We clean and inspect ventilation ducts through 20 branch crews and want our own tethered, tracked duct cleaning robot. It blows out or brushes the duct with compressed-air tools while the operator watches on camera.

1. Volume is 60 a year. Parts and labour should stay under 6,000 euros each.
2. Our jobbing machine shop builds it from bar, plate and catalogue parts. There is no budget for moulds or casting patterns.
3. It must work in ducts 240 mm wide and 150 mm high. In ducts from 250 mm high it must also give an all-round view. That equipment may stay behind in low ducts.
4. If it lands on its back in a low duct, it must drive out.
5. It must reach 0.5 m/s on the flat and climb 45 degrees with a tool fitted.
6. It must carry 50 kg of our equipment on its body and turn on the spot with it. We need places to bolt things on.
7. Tools weigh up to 1 kg and have 1/4 inch plugs to ISO 6150 B. They need 7 bar and an air way of at least 7 mm.
8. The operator aims the tool from straight up to straight down within 7 seconds, and sees where it points. It must hold its angle with the power off and survive being struck.
9. It must connect to our control case and 30 m tether. The case gives 28 V, 10 A at most, and has a stop circuit on its own pair. The tether is 20 mm thick, with an aramid braid, a 12 x 10 mm air hose, four 1.5 mm² cores and four twisted pairs.
10. Crews haul a stuck robot back by the tether, with up to 800 N.
11. The case's stop button must stop all drives.
12. Dust and damp must stay out of the electronics.
13. One person lifts it into the duct: 8 kg without tether.
14. Crews must be able to remove the tool, tether and all-round camera without opening the body.

The designer's answer:

## What the loads ask

I allow 8.75 kg for the robot. With 50 kg on it, the floor carries 58.75 × 9.81 = 576 N, or 144 N a wheel if the load is centred.

- **Slope:** 45 degrees with a 1 kg tool asks 9.75 × 9.81 × 0.707 × 0.0566 m / 2 = 1.9 N m at each drive wheel.
- **Turn on the spot, fully loaded:** the weight rests at the four wheels, 82.55 mm fore and aft and 90.5 mm to each side. Of the friction, 82.55/122.5 = 0.67 acts along the tracks. At a friction of 0.7 that is 0.7 × 288 N × 0.67 × 0.0566 m = 7.7 N m a side. This sizes the drive.
- **Tool:** 1 kg at the coupler's mouth, 253 mm from the tilt axis, asks 2.5 N m. The lance adds about 0.4, and each 100 mm that the tool's weight lies further out adds 1.

## Fitting a 150 mm duct, either way up

The tracks are 127 mm high and stand 215 mm wide over the wheels. The body is 100 mm high and centred on the axles, so it has 13.5 mm of clearance above and below. Everything that stays on when the camera head comes off must lie inside the tracks. The head's base is 6 mm inside and the neck of its spindle 1 mm.

The body is H-shaped. The tool's nose swings in the front fork and the tether enters the rear one.

| Choice | Taken | Passed over | Why it loses |
|---|---|---|---|
| Tracks | catalogue timing belt 270 DH, toothed on both sides, faced with rubber | own moulded track | needs a mould for 120 belts a year |
| Body | one milled block | casting; bolted plates | a pattern, and the bores still need machining; more joints to seal |
| Track motors | across the body, one high and one low | end to end; lengthwise | 2 × 96 mm exceeds the 127 mm width; 96 mm exceeds the 88.5 mm bay |
| Tilt | worm | planetary gearbox alone | needs a separate brake |
| Air to the nose | through its pivot | hose beside it | the nose has 0.3 mm a side in its fork; outside, its loop would stand out past the tracks |

## Driving the tracks

Each 36 mm planetary motor gives 1.5 N m at 200 rpm and 4.5 N m peak. Spur gears of 26 and 64 teeth make that 3.5 N m rated and 10.7 N m peak at the wheel, after losses. The slope is within the rating, and the loaded turn is within the peak.

The wheel moves 355.6 mm a turn, so 200 rpm gives 0.48 m/s. On the flat the lightly loaded motor gets about 27 V and should run near 250 rpm, or 0.6 m/s.

The drive axle runs in two 15 x 28 x 7 bearings, so the payload bypasses the gearbox. Its 10 mm square is the weakest section in torsion: 10.7 N m / 208 mm³ is 51 MPa, slightly more with the screw's hole.

The front wheels idle on steel stub axles. An eccentric sleeve with 1.5 mm throw tightens each belt.

Each wheel is split at the belt's middle. The endless belt can then go between two flanges, and an end mill can cut the grooves from the open face. A dowel lines up the teeth.

## Aiming and feeding the tool

A 0.7 N m motor drives a 36:1 worm. At a cautious 31% efficiency that gives 7.8 N m, and I rate it at 6. At 200 rpm the nose turns 33 degrees a second, so 180 degrees take 5.5 s. The lead angle is atan(1.25/15) = 4.8 degrees, below the friction angle of about 6 degrees at a friction of 0.1, so the worm should hold the tool.

A blow on the lance must not overload the teeth. The worm wheel therefore sits in a friction clutch: 2 faces × 4,900 N × 12.4 mm × 0.1 = 12 N m. The worm's thrust is then 12 / 0.0225 = 533 N, which two angular contact bearings take.

The nose turns on two hollow trunnions. The right one takes air through a swivel with O-rings, and the left one takes the leads of the nose's lamp and camera. No air way has less area than a 7 mm bore.

## Looking all round

A camera with eight LEDs and two torches stands on a post. A 16 mm motor pans it through gears of 22 and 50 teeth: 0.1 × 50/22 × 0.95 = 0.22 N m. A 0.6 kg head with its weight 20 mm off the axis asks 0.08 N m on 45 degrees.

The range is 180 degrees each way, with a ball stop at 183, so the outside lead only winds and unwinds. The post stands in a blind socket and is held by one set screw. Pitch is set by hand, from level to 16 degrees up.

## Materials and processes at 60 a year

| Pieces | Material | Process | What it asks of the shape |
|---|---|---|---|
| Body | aluminium 6061-T6 | milled from six sides | pocket corners of 8.5 mm radius; both trunnion seats in one pass |
| Side, motor and pan plates | 6061-T6 | laser, then mill or drill jig | flat outlines |
| Wheels, rings, hubs, housings | 6061-T6 | turned, then milled or drilled | round-bottomed belt grooves |
| Nose drum, worm bracket, head block, tether anchor | 6061-T6 | milled; the drum is turned first | both worm seats in one set-up |
| Track pinions and gears | steel C45 | turned, hobbed | plain hubs |
| Drive axles, trunnions | stainless 303 | turned, milled | keyseats and flats |
| Worm | steel C45 | cut on the lathe, hardened | ground journals |
| Pan gears, swivel block | brass C360 | turned and hobbed; milled | swivel bore cut in one set-up |
| Gaskets | NBR sheet, foam | laser | flat |

Motors, belts, bearings, seals, worm wheel, cameras, lamps, coupler and connectors are bought.

## Tether, wiring and stop

The braid is folded over a brass cone and wedged into a sleeve. The pull goes through the plug and socket into the anchor, then through four M4 screws at 200 N each.

Two 1.5 mm² cores a pole over 30 m make about 0.36 ohm. At 10 A the robot still gets 24.4 V.

One board drives all four motor circuits. The stop pair holds relays in. When it drops, they part the track and tilt motors from their drivers and short them, and the motor supply opens as well. The track drivers shed heat through aluminium posts into the floor.

Side plates land on a metal lip and squeeze 2 mm foam to 1.3 mm. A relief valve lets out any air that leaks inside.

## Assembly and service

1. Press in the dowels and trunnion bearings.
2. Set the nose in its fork and fit the trunnions, with the tilt drive already set on the bench.
3. Fit the track motors, axles, heat posts and board.
4. Fit the tether anchor, then the head's base over the hatch.
5. Close the sides and hang each belt with its wheels.
6. Fit the head, lance and tether.

Crews unplug the tether and tool. For the head they unscrew one plug and loosen one set screw. In low ducts they then turn the same screw in until it is flush, slip the sloped ring (not modelled yet) over the spindle's neck, and back the screw out into the ring's cross hole to hold it.

## Check against the brief

The model that follows lacks the sloped ring, the slope sensor, the cap on the summed current, the magnet bar, the track locks and the lighter body, wheels and nose drum asked for in this table; it stays unreleased until they are in.

| Need | Verdict |
|---|---|
| 60 a year, 6,000 euros | not costed, so parts and shop hours have to be priced before release; the catalogue belt, the bought worm wheel and the absence of moulds and patterns serve it |
| Duct 240 x 150 mm; 250 mm with head | met: 215 x 127 mm; 198 mm high with the head pitched fully up |
| Drive out on its back | to be tested; the spindle's neck clears a flat floor by only 1 mm, so a raised seam can catch it; a sloped ring from the robot's box, turned from acetal, 44 mm across and as high as the neck's 5 mm, goes round the neck when the head is off, to lift it over; the ring then bears most of the weight, so whether the tracks still pull the robot across has to be tested |
| 0.5 m/s | to be tested; 0.6 expected |
| 45 degrees | torque met, 3.5 against 1.9 N m, which leaves 56 N for tether drag; grip missed, since it needs a friction of at least 1 and slips at the 0.7 taken above: a magnet bar, hung under the belly from the side threads for steep steel ducts, must add 67.6 N × (1/0.5 − 1) = 68 N in case dust cuts the friction to 0.5, and twice the tether's drag; its magnets and their gap to the floor have to be worked out and its pull on thin sheet tested, and in ducts that no magnet grips the 45 degrees stay missed at such friction; a 1 kg tool held upright can tip the robot over backwards there, so it must never lean back past plumb, where its weight still falls (2 × 82.55 − 63.5) × 0.707 = 72 mm uphill of the rear wheels' footing; a slope sensor, still to be put on the board, must stop the tool's upward swing there, and the tracks until the tool is lowered, but only on slopes over 20 degrees, since at 20 the weight of a tool square to the floor still falls 165.1 × 0.940 − (63.5 + 253) × 0.342 = 47 mm uphill of that footing, and never with the robot on its back, which must drive out; tipping under tether drag is to be tested |
| 50 kg and turning | to be tested; 7.7 N m is over the rating, so only for short turns, and a floor with a friction over 0.7 × 10.7/7.7 = 0.97 stalls it, which stays open: if the buyer has such floors, the drive needs more torque |
| Places to bolt on | met: six M6 along the top edges, sixteen M4 on top near the ends, three M4 in each side; the camera head sweeps most of the top, so tall equipment needs it off |
| Tool, 7 bar, 7 mm | plug met by the bought ISO 6150 B coupler; 1 kg met at its mouth, 2.5 + 0.4 = 2.9 N m against 6; air way met by area, nowhere less than a 7 mm bore, though in the swivel it is a ring only 2.5 mm deep; pressure tightness to be tested; 7 bar missed while the tool blows: with 7 bar at the case it gets 7 bar only while no air flows, and about 6 when it blows through a 3 mm nozzle; for 7 there the case must give 8 × 8/7 = 9.1 bar absolute, 8.1 on the gauge, if hose and tools bear it; a wider nozzle asks more, and connector and fitting end at 10 bar, so the tools' air use has to be known first |
| Aim up to down in 7 s | met in 5.5 s where there is room, missed in lower ducts: the lance reaches 253 mm from its axis, so straight up needs a duct about 320 mm high plus the tool's length, and straight down an opening in the floor; even a coupler right on the nose needs 63.5 + 50 + 56 = 169.5 mm, so I ask the buyer: will a smaller swing do in low ducts? above 85 degrees the controller keeps the lance and the torches apart, so some head angles are barred; the nose camera looks along the lance from 28 mm below it, but whether a tool hides the target has to be tested |
| Hold, survive a blow | to be tested; clutch set to 12 N m, which gives way to blows from above or below but not from the side: such a blow bends the lance at its thread reliefs, 12.4 mm over an 8 mm bore, whose strength has to be worked out |
| Case and tether | connections met; peak current missed: two track motors at their 5 A limit, 2 A for the tilt and about 0.5 A for lamps and cameras can ask 12.5 A against 10, so the board must cap the sum |
| 800 N pull | to be tested; the cone's grip on the braid and the strength of the bought connector decide |
| Stop | to be tested on the flat, missed on slopes; shorted motors brake but don't lock, and I expect a creep of about 0.02 m/s on 30 degrees; a sprung bolt, held off by the stop circuit, must lock each drive gear once its motor has slowed it, and bear the 0.7 × 288 N × 0.0566 m = 11.4 N m of hauling a loaded robot on locked tracks; its room behind the gear has to be worked out, since a brake on the motor's tail would find only 2 mm before the opposite gear |
| Dust and damp | to be tested |
| 8 kg | missed: about 8.75 kg with the head, the price of a solid body and wide wheels; 0.75 kg, plus what the track locks and the magnet bar add, must come out of body, wheels and nose drum, and their strength has to be worked out again |
| Field removal | met |

design.py (build123d, millimetres) builds the pieces and their assembly, and ends with product, the parts list, where each made piece names the folder of its shop programs. Its other words: bodies: what moves as one, the first standing still; joins: how the copies of a body hold; joints: a tree, each at 0 in the pose drawn; holds_by: the pair that keeps a setting, or hand, or load; stops: copies that meet at the end of a range; couples: gears, screws, belts and cables; followers: pushed along until they touch; rolls: how it runs on the floor; cables: drawn only; order: each copy with the way it comes from, and how far; show: about six seconds of the product at work; along: threaded on before the wire is fixed; pushed: stays until it is moved on; carries: the load of its use; yearly: how many are made in a year; spec: the ratings, loads, sizes and flows of such a product; drives: what moves each axis; tools: tool points with their payload. Part 1 of 4:

FILE: design.py
"""Tethered, tracked duct cleaning robot with a tilting air lance and a panning camera head.

The robot faces -y. Pieces along the axles are drawn in a side frame: X rearward, Y up, Z outward
from the middle plane. A "station" is such a Z.
"""
import math
from dataclasses import dataclass
from functools import cache

from build123d import *

# ---------------------------------------------------------------- pose
TILT, PAN, PITCH = 18, 70, 8

# ---------------------------------------------------------------- tracks: belt 270 DH to ISO 5296 (27 inches, 54 teeth), faced with rubber
BELT_PITCH, BELT_TEETH, WHEEL_TEETH = 12.7, 54, 28
BELT_TOOTH, BELT_ROOT, BELT_TIP = 2.3, 6.1, 4.4  # a tooth's height and widths
BELT_WEB = 1.4
BELT_W = 29
PITCH_R = WHEEL_TEETH * BELT_PITCH / math.tau
WHEEL_R = PITCH_R - BELT_WEB / 2
TOOTH_ANGLE = 360 / WHEEL_TEETH
AXLE_Y = (BELT_TEETH - WHEEL_TEETH) * BELT_PITCH / 4
AXLE_Z = 63.5
WHEEL_IN, WHEEL_SEAM, WHEEL_OUT = 74.5, 90.5, 107.5  # stations
FLANGE_D, FLANGE_IN, FLANGE_OUT = 115, 1.2, 2.2
RECESS_D, RECESS_FLOOR = 58, 91.5
GROOVE_W, GROOVE_R, GROOVE_FLANK = 6.5, 2.6, 20  # round-bottomed for an end mill
RIM_BORE, WEB_D, WEB_POCKET, RING_POCKET = 102, 76, 4, 14.5
WHEEL_SCREW_R, RING_SCREW_R = 20.5, 33.5
HUB_D, HUB_PILOT, HUB_IN, HUB_FACE = 50, 29, 75.5, 83.5
FRONT_TURN, REAR_TURN = -5.5 * TOOTH_ANGLE, -3.5 * TOOTH_ANGLE

# ---------------------------------------------------------------- body
BODY_R, BODY_HALF, FORK_HALF = 50, 63.5, 24
FORK_FRONT, FORK_REAR, FORK_R = -27, 74, 7.5
EDGE_BREAK = 0.4  # chamfer round the forks, and radius at the mouths of the nose's ports
WALL, FLOOR, PAD, LEDGE = 4, 27, 30, 43  # wall, and stations of the pocket's three floors
POCKET_R = 8.5
BAY_FRONT, BAY_REAR, PAD_END = -23.5, 65, -51
RIB_TOP = 41
RIBS = [(-68.5, 19), (-17, 16), (22, 8), (68.5, 19)]  # middle and width
BOSS_AT, BOSS_ANGLE, BOSS_R = 45, 42, 9  # bosses in the round ends
SPOT_D, SPOT_X, SPOT_Z, SPOT_FLOOR = 16, 44.5, 33.5, 32.5  # spot faces in the round ends
MOUNT_X, MOUNT_Y = (30.5, 55.5), (62, 74.5)  # tapped holes for accessories
RAIL_X, RAIL_PITCH, FLANK_PITCH = 54, 45, 19  # blanked mounts: three along each top edge, three in each side plate
HATCH_W, HATCH_L, HATCH_Y = 30, 44, 9
GASKET, GASKET_FREE = 0.5, 0.6  # squeezed and free
FOAM, FOAM_FREE = 1.3, 2  # the side and trunnion gaskets, squeezed and free
LIP_W, LIP_BOSS_R, REBATE_CORNER, RIB_SCREW_Z = 1, 2.4, 3.1, 45.5  # the lip round the side gasket's rebate
PLATE_T = 3
DOWEL_SLOT_W, DOWEL_SLOT_L = 3.05, 4  # in the side plate, under the idler housing
PLATE_IN = BODY_HALF
PLATE_OUT = PLATE_IN + PLATE_T
DISC_D, DISC_OUT, DISC_PILOT, DISC_SCREW_R = 99, 72, 34, 30
ANCHOR_W, ANCHOR_H, ANCHOR_T, ANCHOR_BORE, ANCHOR_PORTS = 32, 54, 26, 20, 11
TETHER_D, TETHER_THREAD, TETHER_PITCH = 20, 25, 1.5

# ---------------------------------------------------------------- track drive
MODULE, PINION_TEETH, GEAR_TEETH, BACKLASH = 1, 26, 64, 0.06
GEAR_CENTRES = MODULE * (PINION_TEETH + GEAR_TEETH) / 2
MOTOR_Z = 27
MOTOR_Y = AXLE_Y - math.sqrt(GEAR_CENTRES ** 2 - MOTOR_Z ** 2)
MOTOR_PLATE_T = 5
MOTOR_PLATE_X, MOTOR_PLATE_Y = (32, 92), (13.5, 40)
GEAR_HUB, GEAR_IN, GEAR_OUT = LEDGE + MOTOR_PLATE_T, 55, 62.5
AXLE_D, AXLE_SHOULDER, AXLE_END = 15, 78.5, 89.2
SQUARE, SQUARE_CORNERS, SQUARE_PILOT = 10, 13.6, 10.2  # the axle's end, and the hole that the hub's broach starts from
SEAL_AT, SEAL_OD, SEAL_W = 71, 26, 7
ECCENTRIC = 1.5  # throw of the belt tensioner
AXLE_FLOAT = 0.3  # end play
STUB_D, IDLER_FOOT, IDLER_SPACER, IDLER_LAND = 12, 1.5, 6.5, 19.8

# ---------------------------------------------------------------- nose
DRUM_HALF, DRUM_BOSS = 23.4, 23.7  # the bosses clear the cheeks' powder coat
DRUM_BACK, DRUM_POCKET = 32, 15  # rear flat and pocket floor behind the axis
INSERT_D, PORT_D, PORT_OFFSET, PORT_FLOOR, PORT_FACE = 32, 32.2, 28, 5, 23.5  # lamp and camera, and their bores
PORT_LEAD, PORT_LEAD_D, PORT_SCREWS = -9, 7, [(-7, -7), (7, -7)]  # about a port's middle, Y away from the lance
COVER_H, COVER_W, COVER_POCKET = 70, 46, (50, 36, 6.5)
TRUNNION_D, TRUNNION_IN, TRUNNION_COLLAR, TRUNNION_SCREW = 20, 7.5, 23.5, 14.5
AIR_D, WIRE_BORE, WIRE_WAY, WIRE_AT, WIRE_EXIT = 7.5, 10, 7, 12, 36.3
LANCE_SEAT, SOCKET_END, TUBE_END, ADAPTER_STEP, ADAPTER_END = 47, 82, 162, 179, 197  # from the tilt axis
SOCKET_D, TUBE_D, TUBE_BORE, LANCE_THREAD = 21, 17, 8, 14
STUD_L, RELIEF_L, RELIEF_D, PIPE_L = 16, 2, LANCE_THREAD - 1.6, 10  # the lance's threads, M14 x 1, and its pipe thread
COUPLER_HEX, COUPLER_SLEEVE, COUPLER_MOUTH, COUPLER_L = 11, 19, 51, 56
G14, G18 = 13.157, 9.73  # pipe threads G1/4 and G1/8 to ISO 228

# ---------------------------------------------------------------- tilt drive
WORM_MODULE, WORM_D, WORM_WHEEL_TEETH, WORM_BACKLASH = 1.25, 15, 36, 0.2
WORM_LEAD = math.pi * WORM_MODULE
WORM_CENTRES = (WORM_D + WORM_MODULE * WORM_WHEEL_TEETH) / 2
WORM_X, WORM_SLOPE, WORM_WHEEL_W, WORM_WHEEL_D, WORM_HALF = 47, 15, 8, 48.75, 9
LUG_FRONT, LUG_BACK, LUG_R, BLOCK_FRONT, BLOCK_BACK, BLOCK_W = -26, -14.5, 10, 17.5, 27, 25  # along the worm
LUG_CORNER = (5, 3.5)  # cut off the lug, to clear the body's round end
CUP_T, CUP_ROOM, ADJUSTER_D, ADJUSTER_L = 2.5, 0.5, 5, 10  # the front bearing is set through a cup, which can go back so far
CAP_D, CAP_OUT, CAP_BORE, CAP_SCREW_R, FOOT_D, FOOT_SCREW_R, FOOT_NOTCH, FOOT_CORNER = 60, 34.5, 32.5, 24, 70, 29.5, 11, 6.5
CLUTCH_D, CLUTCH_SEAT, CLUTCH_FLAT, CLUTCH_WASHER, CLUTCH_NUT, CLUTCH_END = 32, 16, 6, 2.5, 4, 61.4
CLUTCH_DISC, CLUTCH_SPRING = 1.75, 2.13  # each of two nested disc springs: its thickness, and its height as set
STOP_R, STOP_ANGLE, STOP_W, STOP_FLOOR = 38, 93, 6.5, 19.6  # a slot in the drum, for a screw in the right cheek
SWIVEL_IN, SWIVEL_STEP, SWIVEL_OUT, SWIVEL_MOUTH, SWIVEL_D, SWIVEL_W = 36.5, 50, 57, 16, 13, 28
SWIVEL_FRONT, SWIVEL_FOOT, SWIVEL_BACK, SWIVEL_PORT, SWIVEL_NECK = -12, 16.5, 35, 45.5, 11

# ---------------------------------------------------------------- head
POST_Y, POST_D, POST_JOURNAL, POST_SEAT, POST_FLAT = 16, 16, 12, 8, 4
BASE_W, BASE_FRONT, BASE_REAR, BASE_T, BASE_LIP = 46, -35, 50, 7, 10
BASE_Z = BODY_R + GASKET  # heights from here on are above the axles
BASE_BOSS, BOSS_W, BOSS_FRONT, COLLAR_D, COLLAR_T, POST_SPIGOT = 10.5, 29, -2.5, 22.6, 3, 10
NECK_H = 5  # the spindle stands so far out of the base, still inside the tracks, and meets the post in a seam
PAN_SEAL_D, PAN_SEAL_W, PAN_BUSH_D, PAN_BUSH_L = 24, 3, 14, 10
PAN_BALL, PAN_BALL_R, BASE_ARC, COLLAR_ARC = 3, 9.8, 60, 132  # the pan's stop: a ball, its groove in the base and its room under the collar, so far each way
PAN_MODULE, PAN_PINION_TEETH, PAN_GEAR_TEETH, PAN_GEAR_Z, PAN_GEAR_W = 0.5, 22, 50, 36, 3
PAN_MOTOR_Y = POST_Y - PAN_MODULE * (PAN_PINION_TEETH + PAN_GEAR_TEETH) / 2
PAN_PILLAR, PAN_PLATE_T, PAN_SPRING = 20, 2.5, 0.55
PAN_PLATE_Z = BASE_Z - PAN_PILLAR - PAN_PLATE_T
HINGE_Z = 84
HEAD_W, HEAD_FRONT, HEAD_REAR, HEAD_LOW, HEAD_TOP = 30, -26, 36, -7, 20  # about the hinge
CAMERA_Z, CAMERA_D, CAMERA_L = 7, 45, 51
CAMERA_PILOT, DUCT_D, DUCT_Z, GROMMET_D, GROMMET_Z = 24, 8, 14, 15, 11
CLIP_Y, CLIP_Z, CLIP_DIP, CLIP_W, CLIP_T, CLIP_SCREW = -14, -3, 10, 10, 1.2, 10  # the head lead's clip hangs from a screw in the block's right flank, and dips rearward
BEZEL_T, BEZEL_SPIGOT, LED_COUNT, LED_R, LENS_D = 2, 41, 8, 17, 18
TORCH_X, TORCH_Z, TORCH_D, TORCH_L, TORCH_TAIL = 48, 10, 25.4, 126, 58
BRACKET_Y, BRACKET_T, BRACKET_TOP, BRACKET_LOW, RING_D, BUTTON_X = -7, 14, 26, 3, 35, 22

# ---------------------------------------------------------------- boards
BOARD_T, BOARD_L, BOARD_W, BOARD_X, BOARD_Y, BOARD_PILLAR = 1.6, 88, 48, -16, 2.5, 8
BOARD_Z = BOARD_PILLAR - RIB_TOP
BOARD_SCREWS = [(x, y) for x in (-48, 23) for y in (-12, 22)]  # in the chassis
SOCKETS = {"power": (-32.5, 21), "left motor": (-18, 20), "right motor": (11, 20), "signals": (-56.5, -1.5), "tilt motor": (15, -17.5), "nose lamp": (6.5, -17.5),
           "nose camera": (-0.5, -17.5), "head": (-10.5, -18), "pan motor": (-20.5, -18), "pan sensor": (-29.5, -18), "tilt sensor": (-39, -18)}  # in the chassis
BRIDGE_AT, HEAT_AT = (8.3, -14.9), (1, -0.6)  # a track's bridge from its motor's socket, and its heat post from the bridge
HEAT_POINTS = [tuple(map(sum, zip(SOCKETS[f"{side} motor"], BRIDGE_AT, HEAT_AT))) for side in ("left", "right")]  # in the chassis
HEAT_D, HEAT_PAD, HEAT_PAD_FREE = 12, 1.5, 2  # post and pad; the pad squeezed and free
HEAD_PINS = ("+12V", "HEAD_VIDEO", "GND", "HEAD_LIGHT")  # poles 1 to 4 alike at the controller, the M8 socket and plug, and the LED board
SWITCH_SOCKET_R = 12  # on the LED board
LED_BOARD_D, LED_BOARD_BORE, CAMERA_SCREW_R, CAMERA_SPACER = 40, 15.5, 11.5, 12

# ---------------------------------------------------------------- standard sizes
PITCHES = {2: 0.4, 2.5: 0.45, 3: 0.5, 4: 0.7, 5: 0.8, 6: 1}
HEX_KEYS = {2: 1.5, 3: 2.5, 4: 3, 5: 4, 6: 5}
SMALL_KEYS = {3: 2, 4: 2.5, 5: 3, 6: 4}
CAP_HEADS = {2: 3.8, 3: 5.5, 4: 7, 5: 8.5, 6: 10}
BEARINGS = {"6902": (15, 28, 7), "6803": (17, 26, 5), "F6804": (20, 32, 7), "71800": (10, 19, 5), "718/8": (8, 16, 4)}
BEARING_FLANGE = (35, 1.5)  # of the F6804
SLIP, RUN = 0.03, 0.06  # taken off a shaft for a slip fit and a running fit
PRESS = 0.02  # interference of dowels, bushes and seals
OUTER_PRESS, INNER_PRESS, PUSH = 0.012, 0.008, 0.01  # of a bearing's rings: seats M7, journals k5; the play of a ring that is pushed home by hand
SEAT = {name: outer - OUTER_PRESS for name, (_, outer, _) in BEARINGS.items()}
PUSH_SEAT = {name: outer + PUSH for name, (_, outer, _) in BEARINGS.items()}
JOURNAL = {name: bore + INNER_PRESS for name, (bore, _, _) in BEARINGS.items()}
POINT = math.tan(math.radians(31))  # height of a drill's point over its radius
UP = (Align.CENTER, Align.CENTER, Align.MIN)
DOWN = (Align.CENTER, Align.CENTER, Align.MAX)


# ================================================================ features
def polar(r, angle):
    return r * math.cos(math.radians(angle)), r * math.sin(math.radians(angle))


def facing(point, way):
    """A place at the point whose z points that way."""
    return Plane(point, z_dir=way).location


def on_face(points, z, way=1):
    return [facing((x, y, z), (0, 0, way)) for x, y in points]


def half_section(points):
    with BuildSketch(Plane.XZ) as section:
        with BuildLine():
            Polyline(*points, close=True)
        make_face()
    return Plane.XZ * section.sketch_local


@dataclass
class Turned:
    """A turned shape. From the station `start` on, each step is (diameter, station at which it ends) and a
    taper adds its last diameter; 0 inside is solid. Outer corners get a chamfer of `edge`. The piece's z = 0 lies at `start`."""
    start: float
    outside: list
    inside: list = ()
    edge: float = 0.4

    @property
    def length(self):
        return self.outside[-1][1] - self.start

    def z(self, station):
        return station - self.start

    def corners(self, steps):
        points, z = [], 0
        for d, end, *last in steps:
            points += [(d / 2, z), ((last or [d])[0] / 2, self.z(end))]
            z = self.z(end)
        return [p for p, before in zip(points, [None, *points]) if p != before]

    def outline(self):
        ring = [Vector(p) for p in self.corners(self.outside) + self.corners(self.inside or [(0, self.outside[-1][1])])[::-1]]
        points = []
        for a, b, c in zip(ring[-1:] + ring, ring, ring[1:] + ring[:1]):
            size = min(self.edge, 0.35 * (b - a).length, 0.35 * (c - b).length)
            come, go = (b - a).normalized(), (c - b).normalized()
            points += [b - come * size, b + go * size] if b.X > 0 and come.cross(go).Z > 0.9 and size > 0.6 * self.edge else [b]
        return [(p.X, p.Y) for p in points]

    def section(self):
        return half_section(self.outline())


@dataclass
class Holes:
    """Like holes. Each place is a mouth, with z pointing out of the work."""
    places: list
    d: float
    depth: float
    kind: str = "drill"  # or "tap", "ream", "flat"
    through: bool = False
    sink: float = 0  # countersunk for a screw of this size
    seat: tuple = (0, 0)  # counterbore: diameter, depth
    fine: float = 0  # a pitch that isn't coarse
    lead: float = 0  # chamfer at the mouth

    @property
    def pitch(self):
        return self.fine or PITCHES[self.d]

    @property
    def core(self):
        """Diameter of the drill."""
        d = self.d - (self.pitch if self.kind == "tap" else 0.2 * (self.kind == "ream"))
        return round(20 * d) / 20 if d <= 13 else round(4 * d) / 4

    @property
    def drilled(self):
        """Depth of the drill's full diameter."""
        return self.depth + (1.7 * self.pitch if self.kind == "tap" else 0.6 * (self.kind == "ream"))

    @property
    def seats(self):
        """Where the screws' heads bear."""
        return [place * Pos(0, 0, -self.seat[1]) for place in self.places]

    def shape(self):
        r = self.d / 2
        if self.sink:
            points = [(0, 0), (1.12 * self.sink, 0), (r, r - 1.12 * self.sink)]
        elif self.seat[0]:
            points = [(0, 3), (self.seat[0] / 2, 3), (self.seat[0] / 2, -self.seat[1]), (r, -self.seat[1])]
        else:
            points = [(0, 0), (r + self.lead, 0)] + [(r, -self.lead)] * (self.lead > 0)
        points.append((r, -self.depth))
        if self.through or self.kind == "flat":
            points.append((0, -self.depth))
        else:
            if self.kind != "drill":
                points += [(self.core / 2, -self.depth), (self.core / 2, -self.drilled)]
            points.append((0, -self.drilled - POINT * self.core / 2))
        return Solid.revolve(half_section(points).face(), 360, Axis.Z)


def drill(*tables):
    for holes in tables:
        with Locations(*holes.places):
            add(holes.shape(), mode=Mode.SUBTRACT)


def milled(sketch, radius):
    """What a cutter of that radius reaches of an outline."""
    return Sketch([Face(wire.offset_2d(radius)) for face in sketch.faces() for wire in face.outer_wire().offset_2d(-radius).wires()])


def rim(part, radius, z):
    """The round edge of that radius at that height."""
    return [e for e in part.edges().filter_by(GeomType.CIRCLE) if abs(e.radius - radius) < 1e-3 and abs(e.bounding_box().center().Z - z) < 1e-3 and e.bounding_box().size.Z < 1e-3]


def tooth_gaps(module, teeth, backlash):
    """The gaps between involute teeth of 20 degrees, with one tooth on +X."""
    pitch = module * teeth / 2
    base, radii = pitch * math.cos(math.radians(20)), (pitch - 1.25 * module, pitch, pitch + 1.2 * module)

    def half(r):
        roll = math.acos(min(base / r, 1))
        return math.degrees((math.pi * module / 2 + backlash) / (2 * pitch) - math.tan(math.radians(20)) + math.radians(20) + math.tan(roll) - roll)

    with BuildSketch() as gap:
        with BuildLine():
            flanks = [ThreePointArc(*[polar(r, side * half(r)) for r in radii]) for side in (1, -1)]
            for end in (0, 1):
                Line(flanks[0] @ end, flanks[1] @ end)
        make_face()
    with BuildSketch() as gaps:
        with PolarLocations(0, teeth, 180 / teeth):
            add(gap.sketch)
    return gaps.sketch


def keyseat(radius, width, depth, z0, z1, way=1):
    """A round-ended keyseat from z0 to z1 in a shaft along Z, on the side way * X."""
    with BuildPart() as seat:
        with BuildSketch(Plane((way * (radius - depth), 0, (z0 + z1) / 2), x_dir=(0, 0, 1), z_dir=(way, 0, 0))):
            SlotOverall(z1 - z0, width)
        extrude(amount=depth + 1)
    return seat.part


FLIP = Rot(180, 0, 0)  # from the left side to the right
ENDS = [Pos(-AXLE_Y, 0, 0) * Rot(0, 0, 180), Pos(AXLE_Y, 0, 0)]  # front and rear axle, X toward the round end
WORM_FRAME = Pos(-AXLE_Y, 0, 0) * Rot(0, 0, WORM_SLOPE)


def both_sides(places):
    return [*places, *[FLIP * place for place in places]]


# ================================================================ body
RIM_POINTS = [polar(BOSS_AT, side * BOSS_ANGLE) for side in (1, -1)]
END_POINTS = [(end * (AXLE_Y + x), y) for end in (-1, 1) for x, y in RIM_POINTS]
RIB_POINTS = [(x, side * RIB_SCREW_Z) for x, _ in RIBS[1:3] for side in (1, -1)]
DOWEL_POINTS = [(end * (AXLE_Y + polar(BOSS_AT - 5.5, BOSS_ANGLE)[0]), end * polar(BOSS_AT - 5.5, BOSS_ANGLE)[1]) for end in (-1, 1)]
LEDGE_SCREWS, LEDGE_DOWELS = [(72, 21), (86, 34)], [(72, 34), (86, 21)]
BRACKET_POINTS = [polar(FOOT_SCREW_R, angle) for angle in (15, 90, 170)]
CAP_POINTS = [polar(CAP_SCREW_R, angle) for angle in (120, 180, 240)]
SWIVEL_POINTS = [(22.5, side * 9.5) for side in (1, -1)]
BASE_POINTS = [(side * 19, y) for side in (1, -1) for y in (RIBS[1][0], RIBS[2][0])]
ANCHOR_POINTS = [(x, y) for x in (-9, 9) for y in (-21, 21)]
RIGHT_CHEEK = FLIP * Pos(-AXLE_Y, 0, 0)

BODY_SIDE_TAPS = Holes(both_sides(on_face(RIB_POINTS + END_POINTS, BODY_HALF)), 3, 8, "tap")
BODY_SIDE_DOWELS = Holes(both_sides(on_face(DOWEL_POINTS, BODY_HALF - FOAM)), 3 - PRESS, 5.8, "ream")
BODY_LEDGE_TAPS = Holes(both_sides(on_face(LEDGE_SCREWS, LEDGE)), 4, 8.5, "tap")
BODY_LEDGE_DOWELS = Holes(both_sides(on_face(LEDGE_DOWELS, LEDGE)), 3 - PRESS, 5, "ream")
BODY_PAD_TAPS = Holes([WORM_FRAME * p for p in on_face(BRACKET_POINTS, PAD)] + [RIGHT_CHEEK * p for p in on_face(CAP_POINTS + SWIVEL_POINTS, PAD)], 4, PAD - FORK_HALF, "tap", True)
BODY_STOP_TAP = Holes([RIGHT_CHEEK * p for p in on_face([(-STOP_R, 0)], PAD)], 6, PAD - FORK_HALF, "tap", True)
BODY_MOUNT_TAPS = Holes([facing((end * y, BODY_R, side * x), (0, 1, 0)) for end in (-1, 1) for side in (-1, 1) for x in MOUNT_X for y in MOUNT_Y], 4, 5.5, "tap")
BODY_RAIL_TAPS = Holes([facing((k * RAIL_PITCH, BODY_R, side * RAIL_X), (0, 1, 0)) for side in (1, -1) for k in (-1, 0, 1)], 6, WALL + 1, "tap", True)
BODY_BASE_TAPS = Holes([facing((y, BODY_R, x), (0, 1, 0)) for x, y in BASE_POINTS], 3, 6.5, "tap")
BODY_BOARD_HOLES = Holes([facing((y, -BODY_R, x), (0, -1, 0)) for x, y in BOARD_SCREWS], 3.4, BODY_R - RIB_TOP, through=True, sink=3)
BODY_HEAT_HOLES = Holes([facing((y, -BODY_R, x), (0, -1, 0)) for x, y in HEAT_POINTS], 3.4, WALL, through=True, sink=3)
BODY_ANCHOR_TAPS = Holes([facing((FORK_REAR, y, x), (1, 0, 0)) for x, y in ANCHOR_POINTS], 4, FORK_REAR - BAY_REAR, "tap", True)
BODY_TETHER_HOLE = Holes([facing((FORK_REAR, 0, 0), (1, 0, 0))], ANCHOR_BORE, FORK_REAR - BAY_REAR, through=True)
SPOT_DEPTH = 12
BODY_SPOTS = Holes([facing((end * (AXLE_Y + SPOT_FLOOR + SPOT_DEPTH), up * SPOT_Z, side * SPOT_X), (end, 0, 0)) for end in (-1, 1) for up in (-1, 1) for side in (-1, 1)], SPOT_D, SPOT_DEPTH, "flat")
BODY_DIMPLES = Holes([place * Pos(0, 0, -SPOT_DEPTH) for place in BODY_SPOTS.places], 3, 0.3)
AXLE_SEAT_FLOOR, AXLE_RELIEF = LEDGE - BEARINGS["6902"][2], 23
BODY_AXLE_SEATS = Holes(both_sides(on_face([(AXLE_Y, 0)], LEDGE)), PUSH_SEAT["6902"], LEDGE - AXLE_SEAT_FLOOR, "flat", lead=0.4)
BODY_AXLE_RELIEFS = Holes(BODY_AXLE_SEATS.places, AXLE_RELIEF, LEDGE - FLOOR, "flat")
BODY_TRUNNION_SEATS = Holes(both_sides(on_face([(-AXLE_Y, 0)], PAD)), SEAT["F6804"], PAD - FORK_HALF, through=True, lead=0.4)


@cache
def pocket_outline(front=-2 * AXLE_Y, rear=2 * AXLE_Y, ledge=0):
    """The room in a cheek between two X, with the ribs and bosses that take the screws. The ledge carries the
    motor plate and the axle's inner bearing: 1 above the axle, -1 below it."""
    with BuildSketch() as room:
        SlotCenterToCenter(2 * AXLE_Y, 2 * (BODY_R - WALL))
        for x, width in RIBS:
            with Locations((x, BODY_R), (x, -BODY_R)):
                RectangleRounded(width, 2 * (BODY_R - RIB_TOP), 1, mode=Mode.SUBTRACT)
        with Locations(*END_POINTS):
            Circle(BOSS_R, mode=Mode.SUBTRACT)
        if ledge:
            with Locations((BAY_REAR, ledge * BODY_R / 2)):
                Rectangle(MOTOR_PLATE_X[1] - BAY_REAR, BODY_R, align=(Align.MIN, Align.CENTER), mode=Mode.SUBTRACT)
            with Locations((AXLE_Y, 0)):
                Circle(AXLE_Y - BAY_REAR, mode=Mode.SUBTRACT)
        with Locations((front, 0)):
            Rectangle(rear - front, 2 * BODY_R, align=(Align.MIN, Align.CENTER), mode=Mode.INTERSECT)
    return milled(room.sketch, POCKET_R)


@cache
def rebate_outline():
    """The side gasket's room, inside the lip on which the plate lands. The lip takes in each screw, so the gasket runs unbroken behind them."""
    screws = [Pos(x, y) * Rot(0, 0, math.copysign(90, y)) for x, y in RIB_POINTS]
    screws += [end * Rot(0, 0, side * BOSS_ANGLE) * Pos(BOSS_AT, 0) for end in ENDS for side in (1, -1)]
    with BuildSketch() as room:
        SlotCenterToCenter(2 * AXLE_Y, 2 * (BODY_R - LIP_W))
        with Locations(*screws):
            Circle(LIP_BOSS_R, mode=Mode.SUBTRACT)
            Rectangle(BOSS_R, 2 * LIP_BOSS_R, align=(Align.MIN, Align.CENTER), mode=Mode.SUBTRACT)
    return milled(room.sketch, REBATE_CORNER)


def body_pockets(side):
    """Outline, floor and mouth of each step of the left (1) or right (-1) cheek's pocket; the last is the bay that joins both cheeks."""
    return [(pocket_outline(), LEDGE, BODY_HALF), (pocket_outline(ledge=side), PAD, LEDGE), (pocket_outline(PAD_END, ledge=side), FLOOR, PAD), (pocket_outline(BAY_FRONT, BAY_REAR), 0, FLOOR)]


@cache
def make_body():
    with BuildPart() as body:
        with BuildSketch():
            SlotCenterToCenter(2 * AXLE_Y, 2 * BODY_R)
        extrude(amount=BODY_HALF, both=True)
        with BuildSketch(Plane.XZ):  # the two forks of the H
            with Locations((FORK_FRONT - 75, 0), (FORK_REAR + 75, 0)):
                RectangleRounded(150, 2 * FORK_HALF, FORK_R)
        extrude(amount=BODY_R, both=True, mode=Mode.SUBTRACT)
        chamfer(body.edges().filter_by_position(Axis.Z, -FORK_HALF - EDGE_BREAK, FORK_HALF + EDGE_BREAK).filter_by(Axis.Y, reverse=True), EDGE_BREAK)
        for side in (1, -1):
            for outline, floor, mouth in [(rebate_outline(), BODY_HALF - FOAM, BODY_HALF), *body_pockets(side)]:
                extrude(Pos(0, 0, min(side * floor, side * mouth)) * outline, mouth - floor, dir=(0, 0, 1), mode=Mode.SUBTRACT)
        with BuildSketch(Plane.XZ.offset(-BODY_R)):  # hatch under the head's base
            with Locations((HATCH_Y, 0)):
                RectangleRounded(HATCH_L, HATCH_W, FORK_R)
        extrude(amount=BODY_R - RIB_TOP + 3, mode=Mode.SUBTRACT)
        drill(BODY_AXLE_SEATS, BODY_AXLE_RELIEFS, BODY_TRUNNION_SEATS, BODY_SIDE_TAPS, BODY_SIDE_DOWELS, BODY_LEDGE_TAPS, BODY_LEDGE_DOWELS,
              BODY_PAD_TAPS, BODY_STOP_TAP, BODY_MOUNT_TAPS, BODY_RAIL_TAPS, BODY_BASE_TAPS, BODY_BOARD_HOLES, BODY_HEAT_HOLES, BODY_ANCHOR_TAPS, BODY_TETHER_HOLE,
              BODY_SPOTS, BODY_DIMPLES)
    return body.part


DISC_POINTS = [polar(DISC_SCREW_R, angle) for angle in range(0, 360, 90)]
PLATE_SUNK = Holes(on_face(RIB_POINTS, PLATE_T), 3.4, PLATE_T, through=True, sink=3)
PLATE_PLAIN = Holes(on_face(END_POINTS, PLATE_T), 3.4, PLATE_T, through=True)
PLATE_DOWEL = Holes(on_face(DOWEL_POINTS[1:], PLATE_T), 3.02, PLATE_T, "ream", True)  # the rear one, beside the drive axle
PLATE_DISC_HOLES = Holes([end * p for end in ENDS for p in on_face(DISC_POINTS, 0, -1)], 3.4, PLATE_T, through=True, sink=3)
PLATE_MOUNTS = Holes(on_face([(k * FLANK_PITCH, 0) for k in (-1, 0, 1)], PLATE_T), 4, PLATE_T, "tap", True)
PLATE_DIMPLES = Holes(on_face([(side * FLANK_PITCH / 2, 0) for side in (1, -1)], PLATE_T), 3, 0.5)


def dowel_slot():
    """It points at the rear dowel, which places the plate; the front dowel only keeps it from turning."""
    x, y = DOWEL_POINTS[0]
    with BuildSketch() as slot:
        with Locations((x, y)):
            SlotOverall(DOWEL_SLOT_L, DOWEL_SLOT_W, rotation=math.degrees(math.atan2(y, x)))
    return slot.sketch


def make_side_plate():
    with BuildPart() as plate:
        with BuildSketch():
            SlotCenterToCenter(2 * AXLE_Y, 2 * BODY_R)
            with Locations(*ENDS):
                Circle(DISC_PILOT / 2, mode=Mode.SUBTRACT)
        extrude(amount=PLATE_T)
        extrude(dowel_slot(), PLATE_T, dir=(0, 0, 1), mode=Mode.SUBTRACT)
        drill(PLATE_SUNK, PLATE_PLAIN, PLATE_DOWEL, PLATE_DISC_HOLES, PLATE_MOUNTS, PLATE_DIMPLES)
    return plate.part


def make_side_gasket():
    """Closed-cell EPDM. Squeezed by 35% it pushes with 0.25 N a mm, which bows the plate by less than 0.1 between its screws."""
    with BuildPart() as gasket:
        with BuildSketch():
            add(rebate_outline())
            add(pocket_outline(), mode=Mode.SUBTRACT)
            with Locations(*DOWEL_POINTS):
                Circle(1.5, mode=Mode.SUBTRACT)
        extrude(amount=FOAM_FREE)
    return gasket.part


ANCHOR_HOLES = Holes(on_face(ANCHOR_POINTS, ANCHOR_T), 4.5, ANCHOR_T, through=True, seat=(8, 4.5))
ANCHOR_THREAD = Holes(on_face([(0, 0)], ANCHOR_T), TETHER_THREAD, 10.5, "tap", fine=TETHER_PITCH)  # M25 x 1.5 for the tether's socket
ANCHOR_PASSAGE = Holes(on_face([(0, 0)], 0, -1), ANCHOR_BORE, 14, through=True, seat=(26, 1.2))  # with the O-ring's seat
ANCHOR_SOCKET = Holes([facing((0, -ANCHOR_H / 2, ANCHOR_PORTS), (0, -1, 0))], 10, 9, "tap", fine=0.75)  # M10 x 0.75 for the head's M8 socket
ANCHOR_VALVE = Holes([facing((0, ANCHOR_H / 2, ANCHOR_PORTS), (0, 1, 0))], G18, 9, "tap", fine=0.907)  # G1/8 for the relief valve
ANCHOR_CROSS = Holes(ANCHOR_SOCKET.places + ANCHOR_VALVE.places, 7, ANCHOR_H / 2 - 8, through=True)


def make_tether_anchor():
    with BuildPart() as anchor:
        with BuildSketch():
            RectangleRounded(ANCHOR_W, ANCHOR_H, 6)
        extrude(amount=ANCHOR_T)
        drill(ANCHOR_HOLES, ANCHOR_THREAD, ANCHOR_PASSAGE, ANCHOR_SOCKET, ANCHOR_VALVE, ANCHOR_CROSS)
    return anchor.part


# The tether's aramid braid is folded back over the cone, which the plug's tail wedges into the sleeve. A pull draws it tighter, and goes
# by sleeve, plug, coupling nut and socket into the anchor
PLUG_TAIL, TAIL_THREAD, CONE_D = 8, 30, 26
SLEEVE_D, SLEEVE_MOUTH = 35, 22
TETHER_SLEEVE = Turned(0, [(SLEEVE_D, 20), (SLEEVE_D, 34, SLEEVE_MOUTH + 4)], [(TAIL_THREAD, 10.5), (TAIL_THREAD - TETHER_PITCH, 14), (CONE_D, 28, SLEEVE_MOUTH), (SLEEVE_MOUTH, 34)], 0.5)
SLEEVE_THREAD = Holes(on_face([(0, 0)], 0, -1), TAIL_THREAD, TETHER_SLEEVE.inside[0][1], "tap", fine=TETHER_PITCH)
TETHER_CONE = Turned(PLUG_TAIL, [(CONE_D - 0.1, 14), (CONE_D - 0.1, 27, SLEEVE_MOUTH + 0.2)], [(TETHER_D + 0.2, 27)], 0.3)


def make_tether_sleeve():
    with BuildPart() as sleeve:
        revolve(TETHER_SLEEVE.section())
    return sleeve.part


def make_tether_cone():
    with BuildPart() as cone:
        revolve(TETHER_CONE.section())
    return cone.part


# ================================================================ track drive
DISC_T = DISC_OUT - PLATE_OUT
DRIVE_HOUSING = Turned(PLATE_IN, [(DISC_PILOT - SLIP, PLATE_OUT), (DISC_D, DISC_OUT), (31, SEAL_AT + SEAL_W)],
                       [(PUSH_SEAT["6902"], PLATE_IN + BEARINGS["6902"][2] + AXLE_FLOAT), (SEAL_OD - PRESS, SEAL_AT + SEAL_W)], 0.5)
IDLER_HOUSING = Turned(PLATE_IN, [(DISC_PILOT - SLIP, PLATE_OUT), (DISC_D, DISC_OUT)], edge=0.5)
IDLER_BORE = Holes(on_face([(0, ECCENTRIC)], 0, -1), STUB_D, IDLER_HOUSING.length, "ream", True, lead=0.4)


def disc_holes(housing):
    """The tapped holes for the side plate's screws, and the two screws that go on into the body."""
    top = housing.z(DISC_OUT)
    return Holes(on_face(DISC_POINTS, top), 3, DISC_T, "tap", True), Holes(on_face(RIM_POINTS, top), 3.4, DISC_T, through=True, seat=(6, 3.5))


def make_drive_housing():
    with BuildPart() as housing:
        revolve(DRIVE_HOUSING.section())
        drill(*disc_holes(DRIVE_HOUSING))
    return housing.part


def make_idler_housing():
    with BuildPart() as housing:
        revolve(IDLER_HOUSING.section())
        drill(*disc_holes(IDLER_HOUSING), IDLER_BORE)
    return housing.part


@dataclass
class GearMotor:
    """A gear motor: its gearbox's face is z = 0 and its shaft points to +z."""
    d: float
    gearbox: float
    can_d: float
    can: float
    encoder: float
    shaft_d: float
    shaft: float
    flat: float
    boss_d: float
    boss: float
    pcd: float
    deep: float = 7  # of its tapped holes

    @property
    def points(self):
        return [polar(self.pcd / 2, angle) for angle in range(45, 360, 90)]


DRIVE_MOTOR = GearMotor(36, 33, 35.8, 57, 6, 8, 20, 15, 22, 2.5, 28)
TILT_MOTOR = GearMotor(32, 27, 31, 45, 0, 6, 16, 12, 18.95, 2, 26)
PAN_MOTOR, PAN_MOTOR_FLATS = GearMotor(16, 14, 15.5, 19, 0, 3, 11, 8.5, 6, 1.5, 11, 3.5), 12
MOTOR_PLATE_HOLES = Holes(on_face([(MOTOR_Y + x, MOTOR_Z + y) for x, y in DRIVE_MOTOR.points], MOTOR_PLATE_T), 3.4, MOTOR_PLATE_T, through=True)
MOTOR_PLATE_FIXING = Holes(on_face(LEDGE_SCREWS, MOTOR_PLATE_T), 4.5, MOTOR_PLATE_T, through=True)
MOTOR_PLATE_DOWELS = Holes(on_face(LEDGE_DOWELS, MOTOR_PLATE_T), 3.02, MOTOR_PLATE_T, "ream", True)


def make_motor_plate():
    with BuildPart() as plate:
        with BuildSketch():
            with Locations((MOTOR_PLATE_X[0], MOTOR_PLATE_Y[0])):
                RectangleRounded(MOTOR_PLATE_X[1] - MOTOR_PLATE_X[0], MOTOR_PLATE_Y[1] - MOTOR_PLATE_Y[0], 3, align=(Align.MIN, Align.MIN))
            with Locations((MOTOR_Y, MOTOR_Z)):
                Circle(DRIVE_MOTOR.boss_d / 2 + 0.05, mode=Mode.SUBTRACT)
            with Locations((AXLE_Y, 0)):  # lets the axle's inner bearing pass
                Circle(BEARINGS["6902"][1] / 2 + 1, mode=Mode.SUBTRACT)
        extrude(amount=MOTOR_PLATE_T)
        drill(MOTOR_PLATE_HOLES, MOTOR_PLATE_FIXING, MOTOR_PLATE_DOWELS)
    return plate.part


PINION = Turned(GEAR_HUB + 0.5, [(18, GEAR_IN), (MODULE * (PINION_TEETH + 2), GEAR_OUT)], [(DRIVE_MOTOR.shaft_d + 0.02, GEAR_OUT)], 0.3)
PINION_SET = Holes([facing((9, 0, 3.8), (1, 0, 0))], 5, 6.5, "tap", True)
GEAR = Turned(GEAR_HUB, [(25, GEAR_IN), (MODULE * (GEAR_TEETH + 2), GEAR_OUT), (19, PLATE_IN - 0.1)], [(AXLE_D + SLIP, PLATE_IN - 0.1)], 0.3)
GEAR_WINDOWS = Holes(on_face([polar(21, angle) for angle in range(30, 360, 60)], GEAR.z(GEAR_OUT)), 15, GEAR_OUT - GEAR_IN, through=True)
GEAR_KEY, GEAR_KEY_AT = (5, 14, 3), 55.5  # DIN 6885: width, length, depth in the shaft


def keyway_reach(bore, key):
    return bore / 2 + key[0] - key[2] + 0.2


def keyway(bore, key):
    with BuildSketch() as way:
        Rectangle(keyway_reach(bore, key), key[0], align=(Align.MIN, Align.CENTER))
    return way.sketch


def make_drive_pinion():
    with BuildPart() as pinion:
        revolve(PINION.section())
        extrude(tooth_gaps(MODULE, PINION_TEETH, BACKLASH), PINION.length, mode=Mode.SUBTRACT)
        drill(PINION_SET)
    return pinion.part


def make_drive_gear():
    with BuildPart() as gear:
        revolve(GEAR.section())
        extrude(tooth_gaps(MODULE, GEAR_TEETH, BACKLASH), GEAR.length, mode=Mode.SUBTRACT)
        extrude(keyway(AXLE_D, GEAR_KEY), GEAR.length, mode=Mode.SUBTRACT)
        drill(GEAR_WINDOWS)
    return gear.part


AXLE = Turned(AXLE_SEAT_FLOOR, [(JOURNAL["6902"], LEDGE), (19, GEAR_HUB), (JOURNAL["6902"], AXLE_SHOULDER), (SQUARE_CORNERS, AXLE_END)])
AXLE_THREAD = Holes(on_face([(0, 0)], AXLE.length), 6, 12, "tap")


def make_drive_axle():
    """Its square bears on the hub with 12 MPa at the rated torque and 36 at the peak; the end screw clamps the hub to the four shoulders."""
    with BuildPart() as axle:
        revolve(AXLE.section())
        add(keyseat(AXLE_D / 2, GEAR_KEY[0], GEAR_KEY[2], AXLE.z(GEAR_KEY_AT - GEAR_KEY[1] / 2), AXLE.z(GEAR_KEY_AT + GEAR_KEY[1] / 2)), mode=Mode.SUBTRACT)
        with BuildSketch(Plane.XY.offset(AXLE.z(AXLE_SHOULDER))):
            Circle(AXLE_D)
            Rectangle(SQUARE - SLIP, SQUARE - SLIP, mode=Mode.SUBTRACT)
        extrude(amount=AXLE_END - AXLE_SHOULDER, mode=Mode.SUBTRACT)
        drill(AXLE_THREAD)
    return axle.part


WHEEL_POINTS = [(WHEEL_SCREW_R, 0), (-WHEEL_SCREW_R, 0)]
HUB_WASHER_AT = RECESS_FLOOR - 2
DRIVE_HUB = Turned(HUB_IN, [(HUB_D, HUB_FACE), (HUB_PILOT - RUN, RECESS_FLOOR)], [(32, AXLE_SHOULDER), (SQUARE_PILOT, HUB_WASHER_AT), (19, RECESS_FLOOR)])
IDLER_BORE_D, _, IDLER_BEARING_W = BEARINGS["6803"]
IDLER_BEARINGS = [DISC_OUT + IDLER_FOOT, DISC_OUT + IDLER_FOOT + IDLER_BEARING_W + IDLER_SPACER]  # stations
IDLER_LIP = IDLER_BEARINGS[1] + IDLER_BEARING_W
IDLER_HUB = Turned(IDLER_BEARINGS[0], [(31, HUB_IN), (HUB_D, HUB_FACE), (HUB_PILOT - RUN, RECESS_FLOOR)],
                   [(SEAT["6803"], IDLER_BEARINGS[1] - IDLER_SPACER), (23.5, IDLER_BEARINGS[1]), (SEAT["6803"], RECESS_FLOOR)])
STUB = Turned(PLATE_IN - 1.6, [(20, PLATE_IN), (STUB_D + 2 * PRESS, DISC_OUT), (STUB_D - SLIP, RECESS_FLOOR - 4)])
STUB_THREAD = Holes(on_face([(0, 0)], STUB.length), 6, 10, "tap")
ECCENTRIC_PIN = Turned(DISC_OUT + 0.3, [(IDLER_BORE_D - PUSH, IDLER_LIP), (IDLER_LAND, RECESS_FLOOR)], edge=0.3)
ECCENTRIC_BORE = Holes(on_face([(0, ECCENTRIC)], 0, -1), STUB_D, ECCENTRIC_PIN.z(RECESS_FLOOR - 3.5), "flat")
ECCENTRIC_HOLE = Holes(on_face([(0, ECCENTRIC)], ECCENTRIC_PIN.length), 6.4, 4, through=True)
ECCENTRIC_SPANNER = Holes(on_face([polar(6.3, 215), polar(6.3, 325)], ECCENTRIC_PIN.length), 2, 1.5)  # for a pin spanner
SPACER = Turned(0, [(IDLER_LAND, IDLER_SPACER)], [(IDLER_BORE_D + 0.1, IDLER_SPACER)], 0.2)
FOOT = Turned(0, [(28, IDLER_FOOT - 0.5), (IDLER_LAND, IDLER_FOOT)], [(IDLER_BORE_D + 0.1, IDLER_FOOT)], 0)


def hub_taps(hub):
    return Holes(on_face(WHEEL_POINTS, hub.z(HUB_FACE)), 5, HUB_FACE - HUB_IN, "tap", True)


def make_drive_hub():
    with BuildPart() as hub:
        revolve(DRIVE_HUB.section())
        with BuildSketch():  # for the axle's square
            Rectangle(SQUARE, SQUARE)
        extrude(amount=DRIVE_HUB.length, mode=Mode.SUBTRACT)
        drill(hub_taps(DRIVE_HUB))
    return hub.part


def make_idler_hub():
    with BuildPart() as hub:
        revolve(IDLER_HUB.section())
        drill(hub_taps(IDLER_HUB))
    return hub.part


def make_stub_axle():
    """Pressed into the idler housing up to its head, it carries the front wheel."""
    with BuildPart() as stub:
        revolve(STUB.section())
        drill(STUB_THREAD)
    return stub.part


def make_eccentric():
    """Carries the front wheel's bearings. Turned on the stub axle, it tightens the belt; its screw then clamps it."""
    with BuildPart() as pin:
        revolve(ECCENTRIC_PIN.section())
        drill(ECCENTRIC_BORE, ECCENTRIC_HOLE, ECCENTRIC_SPANNER)
    return pin.part


def make_idler_foot():
    """Spreads the clamping force over the housing's face."""
    with BuildPart() as foot:
        revolve(FOOT.section())
    return foot.part


def make_idler_spacer():
    with BuildPart() as spacer:
        revolve(SPACER.section())
    return spacer.part


# ================================================================ wheels and belts
WHEEL = Turned(WHEEL_IN, [(FLANGE_D, WHEEL_IN + FLANGE_IN), (2 * WHEEL_R, WHEEL_SEAM), (RECESS_D - RUN, RECESS_FLOOR)], [(RIM_BORE, HUB_FACE), (HUB_PILOT, RECESS_FLOOR)])
WHEEL_RING = Turned(WHEEL_SEAM, [(2 * WHEEL_R, WHEEL_OUT - FLANGE_OUT), (FLANGE_D, WHEEL_OUT)], [(RECESS_D, WHEEL_OUT)], 0.6)
RING_POINTS = [polar(RING_SCREW_R, angle) for angle in range(45, 360, 90)]
WHEEL_HOLES = Holes(on_face(WHEEL_POINTS, WHEEL.length), 5.5, RECESS_FLOOR - HUB_FACE, through=True, seat=(10, 5.2))
WHEEL_RING_HOLES = Holes(on_face(RING_POINTS, WHEEL.z(WHEEL_SEAM)), 4.5, WHEEL_SEAM - HUB_FACE, through=True)
RING_TAPS = Holes(on_face(RING_POINTS, 0, -1), 4, 10.5, "tap")
WHEEL_DOWEL = Holes(on_face([(0, RING_SCREW_R)], WHEEL.z(WHEEL_SEAM)), 3.02, WHEEL_SEAM - HUB_FACE, "ream", True)  # lines up the two halves' teeth
RING_DOWEL = Holes(on_face([(0, RING_SCREW_R)], 0, -1), 3 - PRESS, 5, "ream")


@cache
def belt_groove():
    """One groove, on +X."""
    flank = math.radians(GROOVE_FLANK)
    centre = WHEEL_R - (GROOVE_W / 2 - GROOVE_R / math.cos(flank)) / math.tan(flank)
    x, y = centre - GROOVE_R * math.sin(flank), GROOVE_R * math.cos(flank)
    mouth = (WHEEL_R + 1, GROOVE_W / 2 + math.tan(flank))
    with BuildSketch() as groove:
        with BuildLine():
            ThreePointArc((x, y), (centre - GROOVE_R, 0), (x, -y))
            Polyline((x, -y), (mouth[0], -mouth[1]), mouth, (x, y))
        make_face()
    return groove.sketch

def make_wheel():
    with BuildPart() as wheel:
        revolve(WHEEL.section())
        with BuildSketch(Plane.XY.offset(FLANGE_IN)):
            with PolarLocations(0, WHEEL_TEETH, TOOTH_ANGLE / 2):
                add(belt_groove())
        extrude(amount=WHEEL.length, mode=Mode.SUBTRACT)
        with BuildSketch(Plane.XY.offset(WHEEL.z(WHEEL_SEAM))):  # lightening pocket
            Circle(RIM_BORE / 2 - 1)
            Circle(WEB_D / 2, mode=Mode.SUBTRACT)
        extrude(amount=-WEB_POCKET, mode=Mode.SUBTRACT)
        drill(WHEEL_HOLES, WHEEL_RING_HOLES, WHEEL_DOWEL)
    return wheel.part


def make_wheel_ring():
    with BuildPart() as ring:
        revolve(WHEEL_RING.section())
        with BuildSketch():
            with PolarLocations(0, WHEEL_TEETH, TOOTH_ANGLE / 2):
                add(belt_groove())
        extrude(amount=WHEEL_RING.length - FLANGE_OUT, mode=Mode.SUBTRACT)
        with BuildSketch():  # lightening pocket
            Circle(RIM_BORE / 2 - 1)
            Circle(WEB_D / 2, mode=Mode.SUBTRACT)
        extrude(amount=RING_POCKET, mode=Mode.SUBTRACT)
        drill(RING_TAPS, RING_DOWEL)
    return ring.part


def belt_place(along):
    """The place so far along the pitch line from the top of the front wheel, with Y outward."""
    turns, along = divmod(along, BELT_TEETH * BELT_PITCH / 2)
    wrapped = math.degrees(max(along - 2 * AXLE_Y, 0) / PITCH_R)
    return Rot(0, 0, 180 * turns) * Pos(min(along, 2 * AXLE_Y) - AXLE_Y, 0, 0) * Rot(0, 0, -wrapped) * Pos(0, PITCH_R, 0)


@cache
def belt_section():
    """The web, with a tooth on both its sides at every pitch."""
    tip, waist = BELT_WEB / 2 + BELT_TOOTH, (BELT_ROOT + (BELT_ROOT - BELT_TIP) * BELT_WEB / 2 / BELT_TOOTH) / 2
    with BuildSketch() as section:
        SlotCenterToCenter(2 * AXLE_Y, 2 * PITCH_R + BELT_WEB)
        SlotCenterToCenter(2 * AXLE_Y, 2 * PITCH_R - BELT_WEB, mode=Mode.SUBTRACT)
        with Locations(*[belt_place(k * BELT_PITCH) for k in range(BELT_TEETH)]):
            Polygon((waist, 0), (BELT_TIP / 2, tip), (-BELT_TIP / 2, tip), (-waist, 0), (-BELT_TIP / 2, -tip), (BELT_TIP / 2, -tip), align=None)
    return section.sketch


def make_track_belt():
    with BuildPart() as belt:
        with BuildSketch(Plane.XY.offset(-BELT_W / 2)):
            add(belt_section())
        extrude(amount=BELT_W)
    return belt.part


def make_track_tread():
    """The soft rubber that the belt's maker vulcanises onto its outer teeth."""
    with BuildPart() as tread:
        with BuildSketch(Plane.XY.offset(-BELT_W / 2)):
            SlotCenterToCenter(2 * AXLE_Y, 2 * AXLE_Z)
            add(Face(belt_section().face().outer_wire()), mode=Mode.SUBTRACT)
        extrude(amount=BELT_W)
        fillet([edge for face in tread.faces().filter_by(Plane.XY) for edge in face.outer_wire().edges()], 0.8)
    return tread.part


# ================================================================ nose: the lance points to -X
SPIGOT_D, SPIGOT_IN, COLLAR_AT = SWIVEL_D, 3, PAD + BEARING_FLANGE[1]
TRUNNION_KEY, TRUNNION_KEY_AT = (6, 14, 3.5), 16
TRUNNION_FLOOR = TRUNNION_IN - 0.2  # of the drum's two bores
DRUM = Turned(-DRUM_BOSS, [(TRUNNION_COLLAR, -DRUM_HALF), (2 * BODY_R, DRUM_HALF), (TRUNNION_COLLAR, DRUM_BOSS)],
              [(TRUNNION_D, -TRUNNION_FLOOR), (SPIGOT_D, 4.5), (0, TRUNNION_FLOOR), (TRUNNION_D, DRUM_BOSS)], 0.5)
COVER_POINTS = [(x, y) for x in (-17, 17) for y in (-30, 30)]
DRUM_PORTS = Holes([facing((-BODY_R, side * PORT_OFFSET, DRUM_BOSS), (-1, 0, 0)) for side in (1, -1)], PORT_D, BODY_R - PORT_FLOOR, "flat")
DRUM_LANCE = Holes([facing((-BODY_R, 0, DRUM_BOSS), (-1, 0, 0))], LANCE_THREAD, BODY_R - LANCE_SEAT + STUD_L + 2, "tap", seat=(SOCKET_D + 0.25, BODY_R - LANCE_SEAT), fine=1)
DRUM_AIR = Holes([facing((DRUM_LANCE.depth - BODY_R, 0, DRUM_BOSS), (-1, 0, 0))], AIR_D, BODY_R - DRUM_LANCE.depth - 4, through=True)
DRUM_TOOL_TAPS = Holes([facing((-BODY_R, y, DRUM_BOSS + z), (-1, 0, 0)) for y in (-13, 13) for z in (-16, 16)], 4, 11.5, "tap", seat=(5, 3.5))  # for the tool arm
DRUM_COVER_TAPS = Holes([facing((DRUM_BACK, y, DRUM_BOSS + x), (1, 0, 0)) for x, y in COVER_POINTS], 3, 7.5, "tap")
DRUM_LEADS = Holes([facing((DRUM_POCKET, side * (PORT_OFFSET + PORT_LEAD), DRUM_BOSS), (1, 0, 0)) for side in (1, -1)], PORT_LEAD_D, DRUM_POCKET + PORT_FLOOR + 1, through=True)
DRUM_PORT_HOLES = Holes([facing((DRUM_POCKET, side * (PORT_OFFSET + y), DRUM_BOSS + x), (1, 0, 0)) for side in (1, -1) for x, y in PORT_SCREWS], 4.5, DRUM_LEADS.depth, through=True)
DRUM_WIRES = Holes([facing((DRUM_POCKET, 0, DRUM_BOSS + WIRE_AT), (1, 0, 0))], WIRE_WAY, DRUM_POCKET - 8, through=True)
DRUM_LOCKS = Holes([facing((0, -BODY_R, DRUM_BOSS + side * TRUNNION_SCREW), (0, -1, 0)) for side in (1, -1)], 4.5, BODY_R - 9.5, through=True, seat=(8, 27.5))  # for M3; a thinner drill wouldn't reach
DRUM_KEYWAY = TRUNNION_D / 2 + TRUNNION_KEY[0] - TRUNNION_KEY[2] + 0.2


def stop_slot():
    """Stops the nose 3 degrees beyond each end of its range."""
    with BuildSketch() as slot:
        SlotArc(Edge.make_circle(STOP_R, start_angle=180 - STOP_ANGLE, end_angle=180 + STOP_ANGLE), STOP_W)
    return slot.sketch


@cache
def make_nose_drum():
    with BuildPart() as drum:
        revolve(DRUM.section())
        with Locations((DRUM_BACK, 0, 0)):  # rear flat and wiring pocket
            Box(BODY_R, 2 * BODY_R, DRUM.length, align=(Align.MIN, Align.CENTER, Align.MIN), mode=Mode.SUBTRACT)
        with BuildSketch(Plane.YZ.offset(DRUM_POCKET)):
            with Locations((0, DRUM_BOSS)):
                RectangleRounded(*COVER_POCKET)
        extrude(amount=DRUM_BACK, mode=Mode.SUBTRACT)
        for z, way in ((0, 1), (DRUM.length, -1)):  # keyways for the trunnions
            with BuildSketch(Plane.XY.offset(z)):
                with Locations((-DRUM_KEYWAY + 3, 0)):
                    SlotCenterToCenter(6, TRUNNION_KEY[0])
            extrude(amount=way * (DRUM_BOSS - TRUNNION_KEY_AT + TRUNNION_KEY[1] / 2), mode=Mode.SUBTRACT)
        extrude(stop_slot(), DRUM.z(-STOP_FLOOR), dir=(0, 0, 1), mode=Mode.SUBTRACT)
        drill(DRUM_PORTS)
        fillet(drum.edges().filter_by(GeomType.BSPLINE), EDGE_BREAK)  # the ports meet the rim at a slant, and would leave a knife edge
        drill(DRUM_LANCE, DRUM_AIR, DRUM_TOOL_TAPS, DRUM_COVER_TAPS, DRUM_LEADS, DRUM_PORT_HOLES, DRUM_WIRES, DRUM_LOCKS)
    return drum.part


COVER_HOLES = Holes(on_face(COVER_POINTS, PLATE_T), 3.4, PLATE_T, through=True, sink=3)


def make_nose_cover():
    with BuildPart() as cover:
        with BuildSketch():
            RectangleRounded(COVER_W, COVER_H, 3)
        extrude(amount=PLATE_T)
        drill(COVER_HOLES)
    return cover.part


def make_nose_gasket():
    with BuildPart() as gasket:
        with BuildSketch():
            RectangleRounded(COVER_W, COVER_H, 3)
            RectangleRounded(COVER_POCKET[1], COVER_POCKET[0], COVER_POCKET[2], mode=Mode.SUBTRACT)
            with Locations(*COVER_POINTS):
                Circle(1.7, mode=Mode.SUBTRACT)
        extrude(amount=GASKET_FREE)
    return gasket.part


def make_port_gasket():
    with BuildPart() as gasket:
        with BuildSketch():
            Circle(INSERT_D / 2)
            with Locations((0, PORT_LEAD)):
                Circle(PORT_LEAD_D / 2, mode=Mode.SUBTRACT)
            with Locations(*PORT_SCREWS):
                Circle(2.1, mode=Mode.SUBTRACT)
        extrude(amount=GASKET_FREE)
    return gasket.part


def make_trunnion_gasket():
    """Lies under the wire trunnion's end, and shuts the leads' way off from the keyway, which is open to the duct."""
    with BuildPart() as gasket:
        with BuildSketch():
            Circle(TRUNNION_D / 2)
        extrude(amount=FOAM_FREE)
    return gasket.part


HOOD_WALL, HOOD_L, HOOD_MITRE = 1, 13.5, 35


def make_lamp_hood():
    """A bright liner ahead of the lamp, which throws its stray light forward."""
    with BuildPart() as hood:
        with BuildSketch():
            Circle(INSERT_D / 2)
            Circle(INSERT_D / 2 - HOOD_WALL, mode=Mode.SUBTRACT)
        extrude(amount=2 * HOOD_L)
        split(bisect_by=Plane.XY.offset(HOOD_L).rotated((-HOOD_MITRE, 0, 0)), keep=Keep.BOTTOM)
    return hood.part


WORM_WHEEL_IN, WORM_WHEEL_OUT = WORM_X - WORM_WHEEL_W / 2, WORM_X + WORM_WHEEL_W / 2
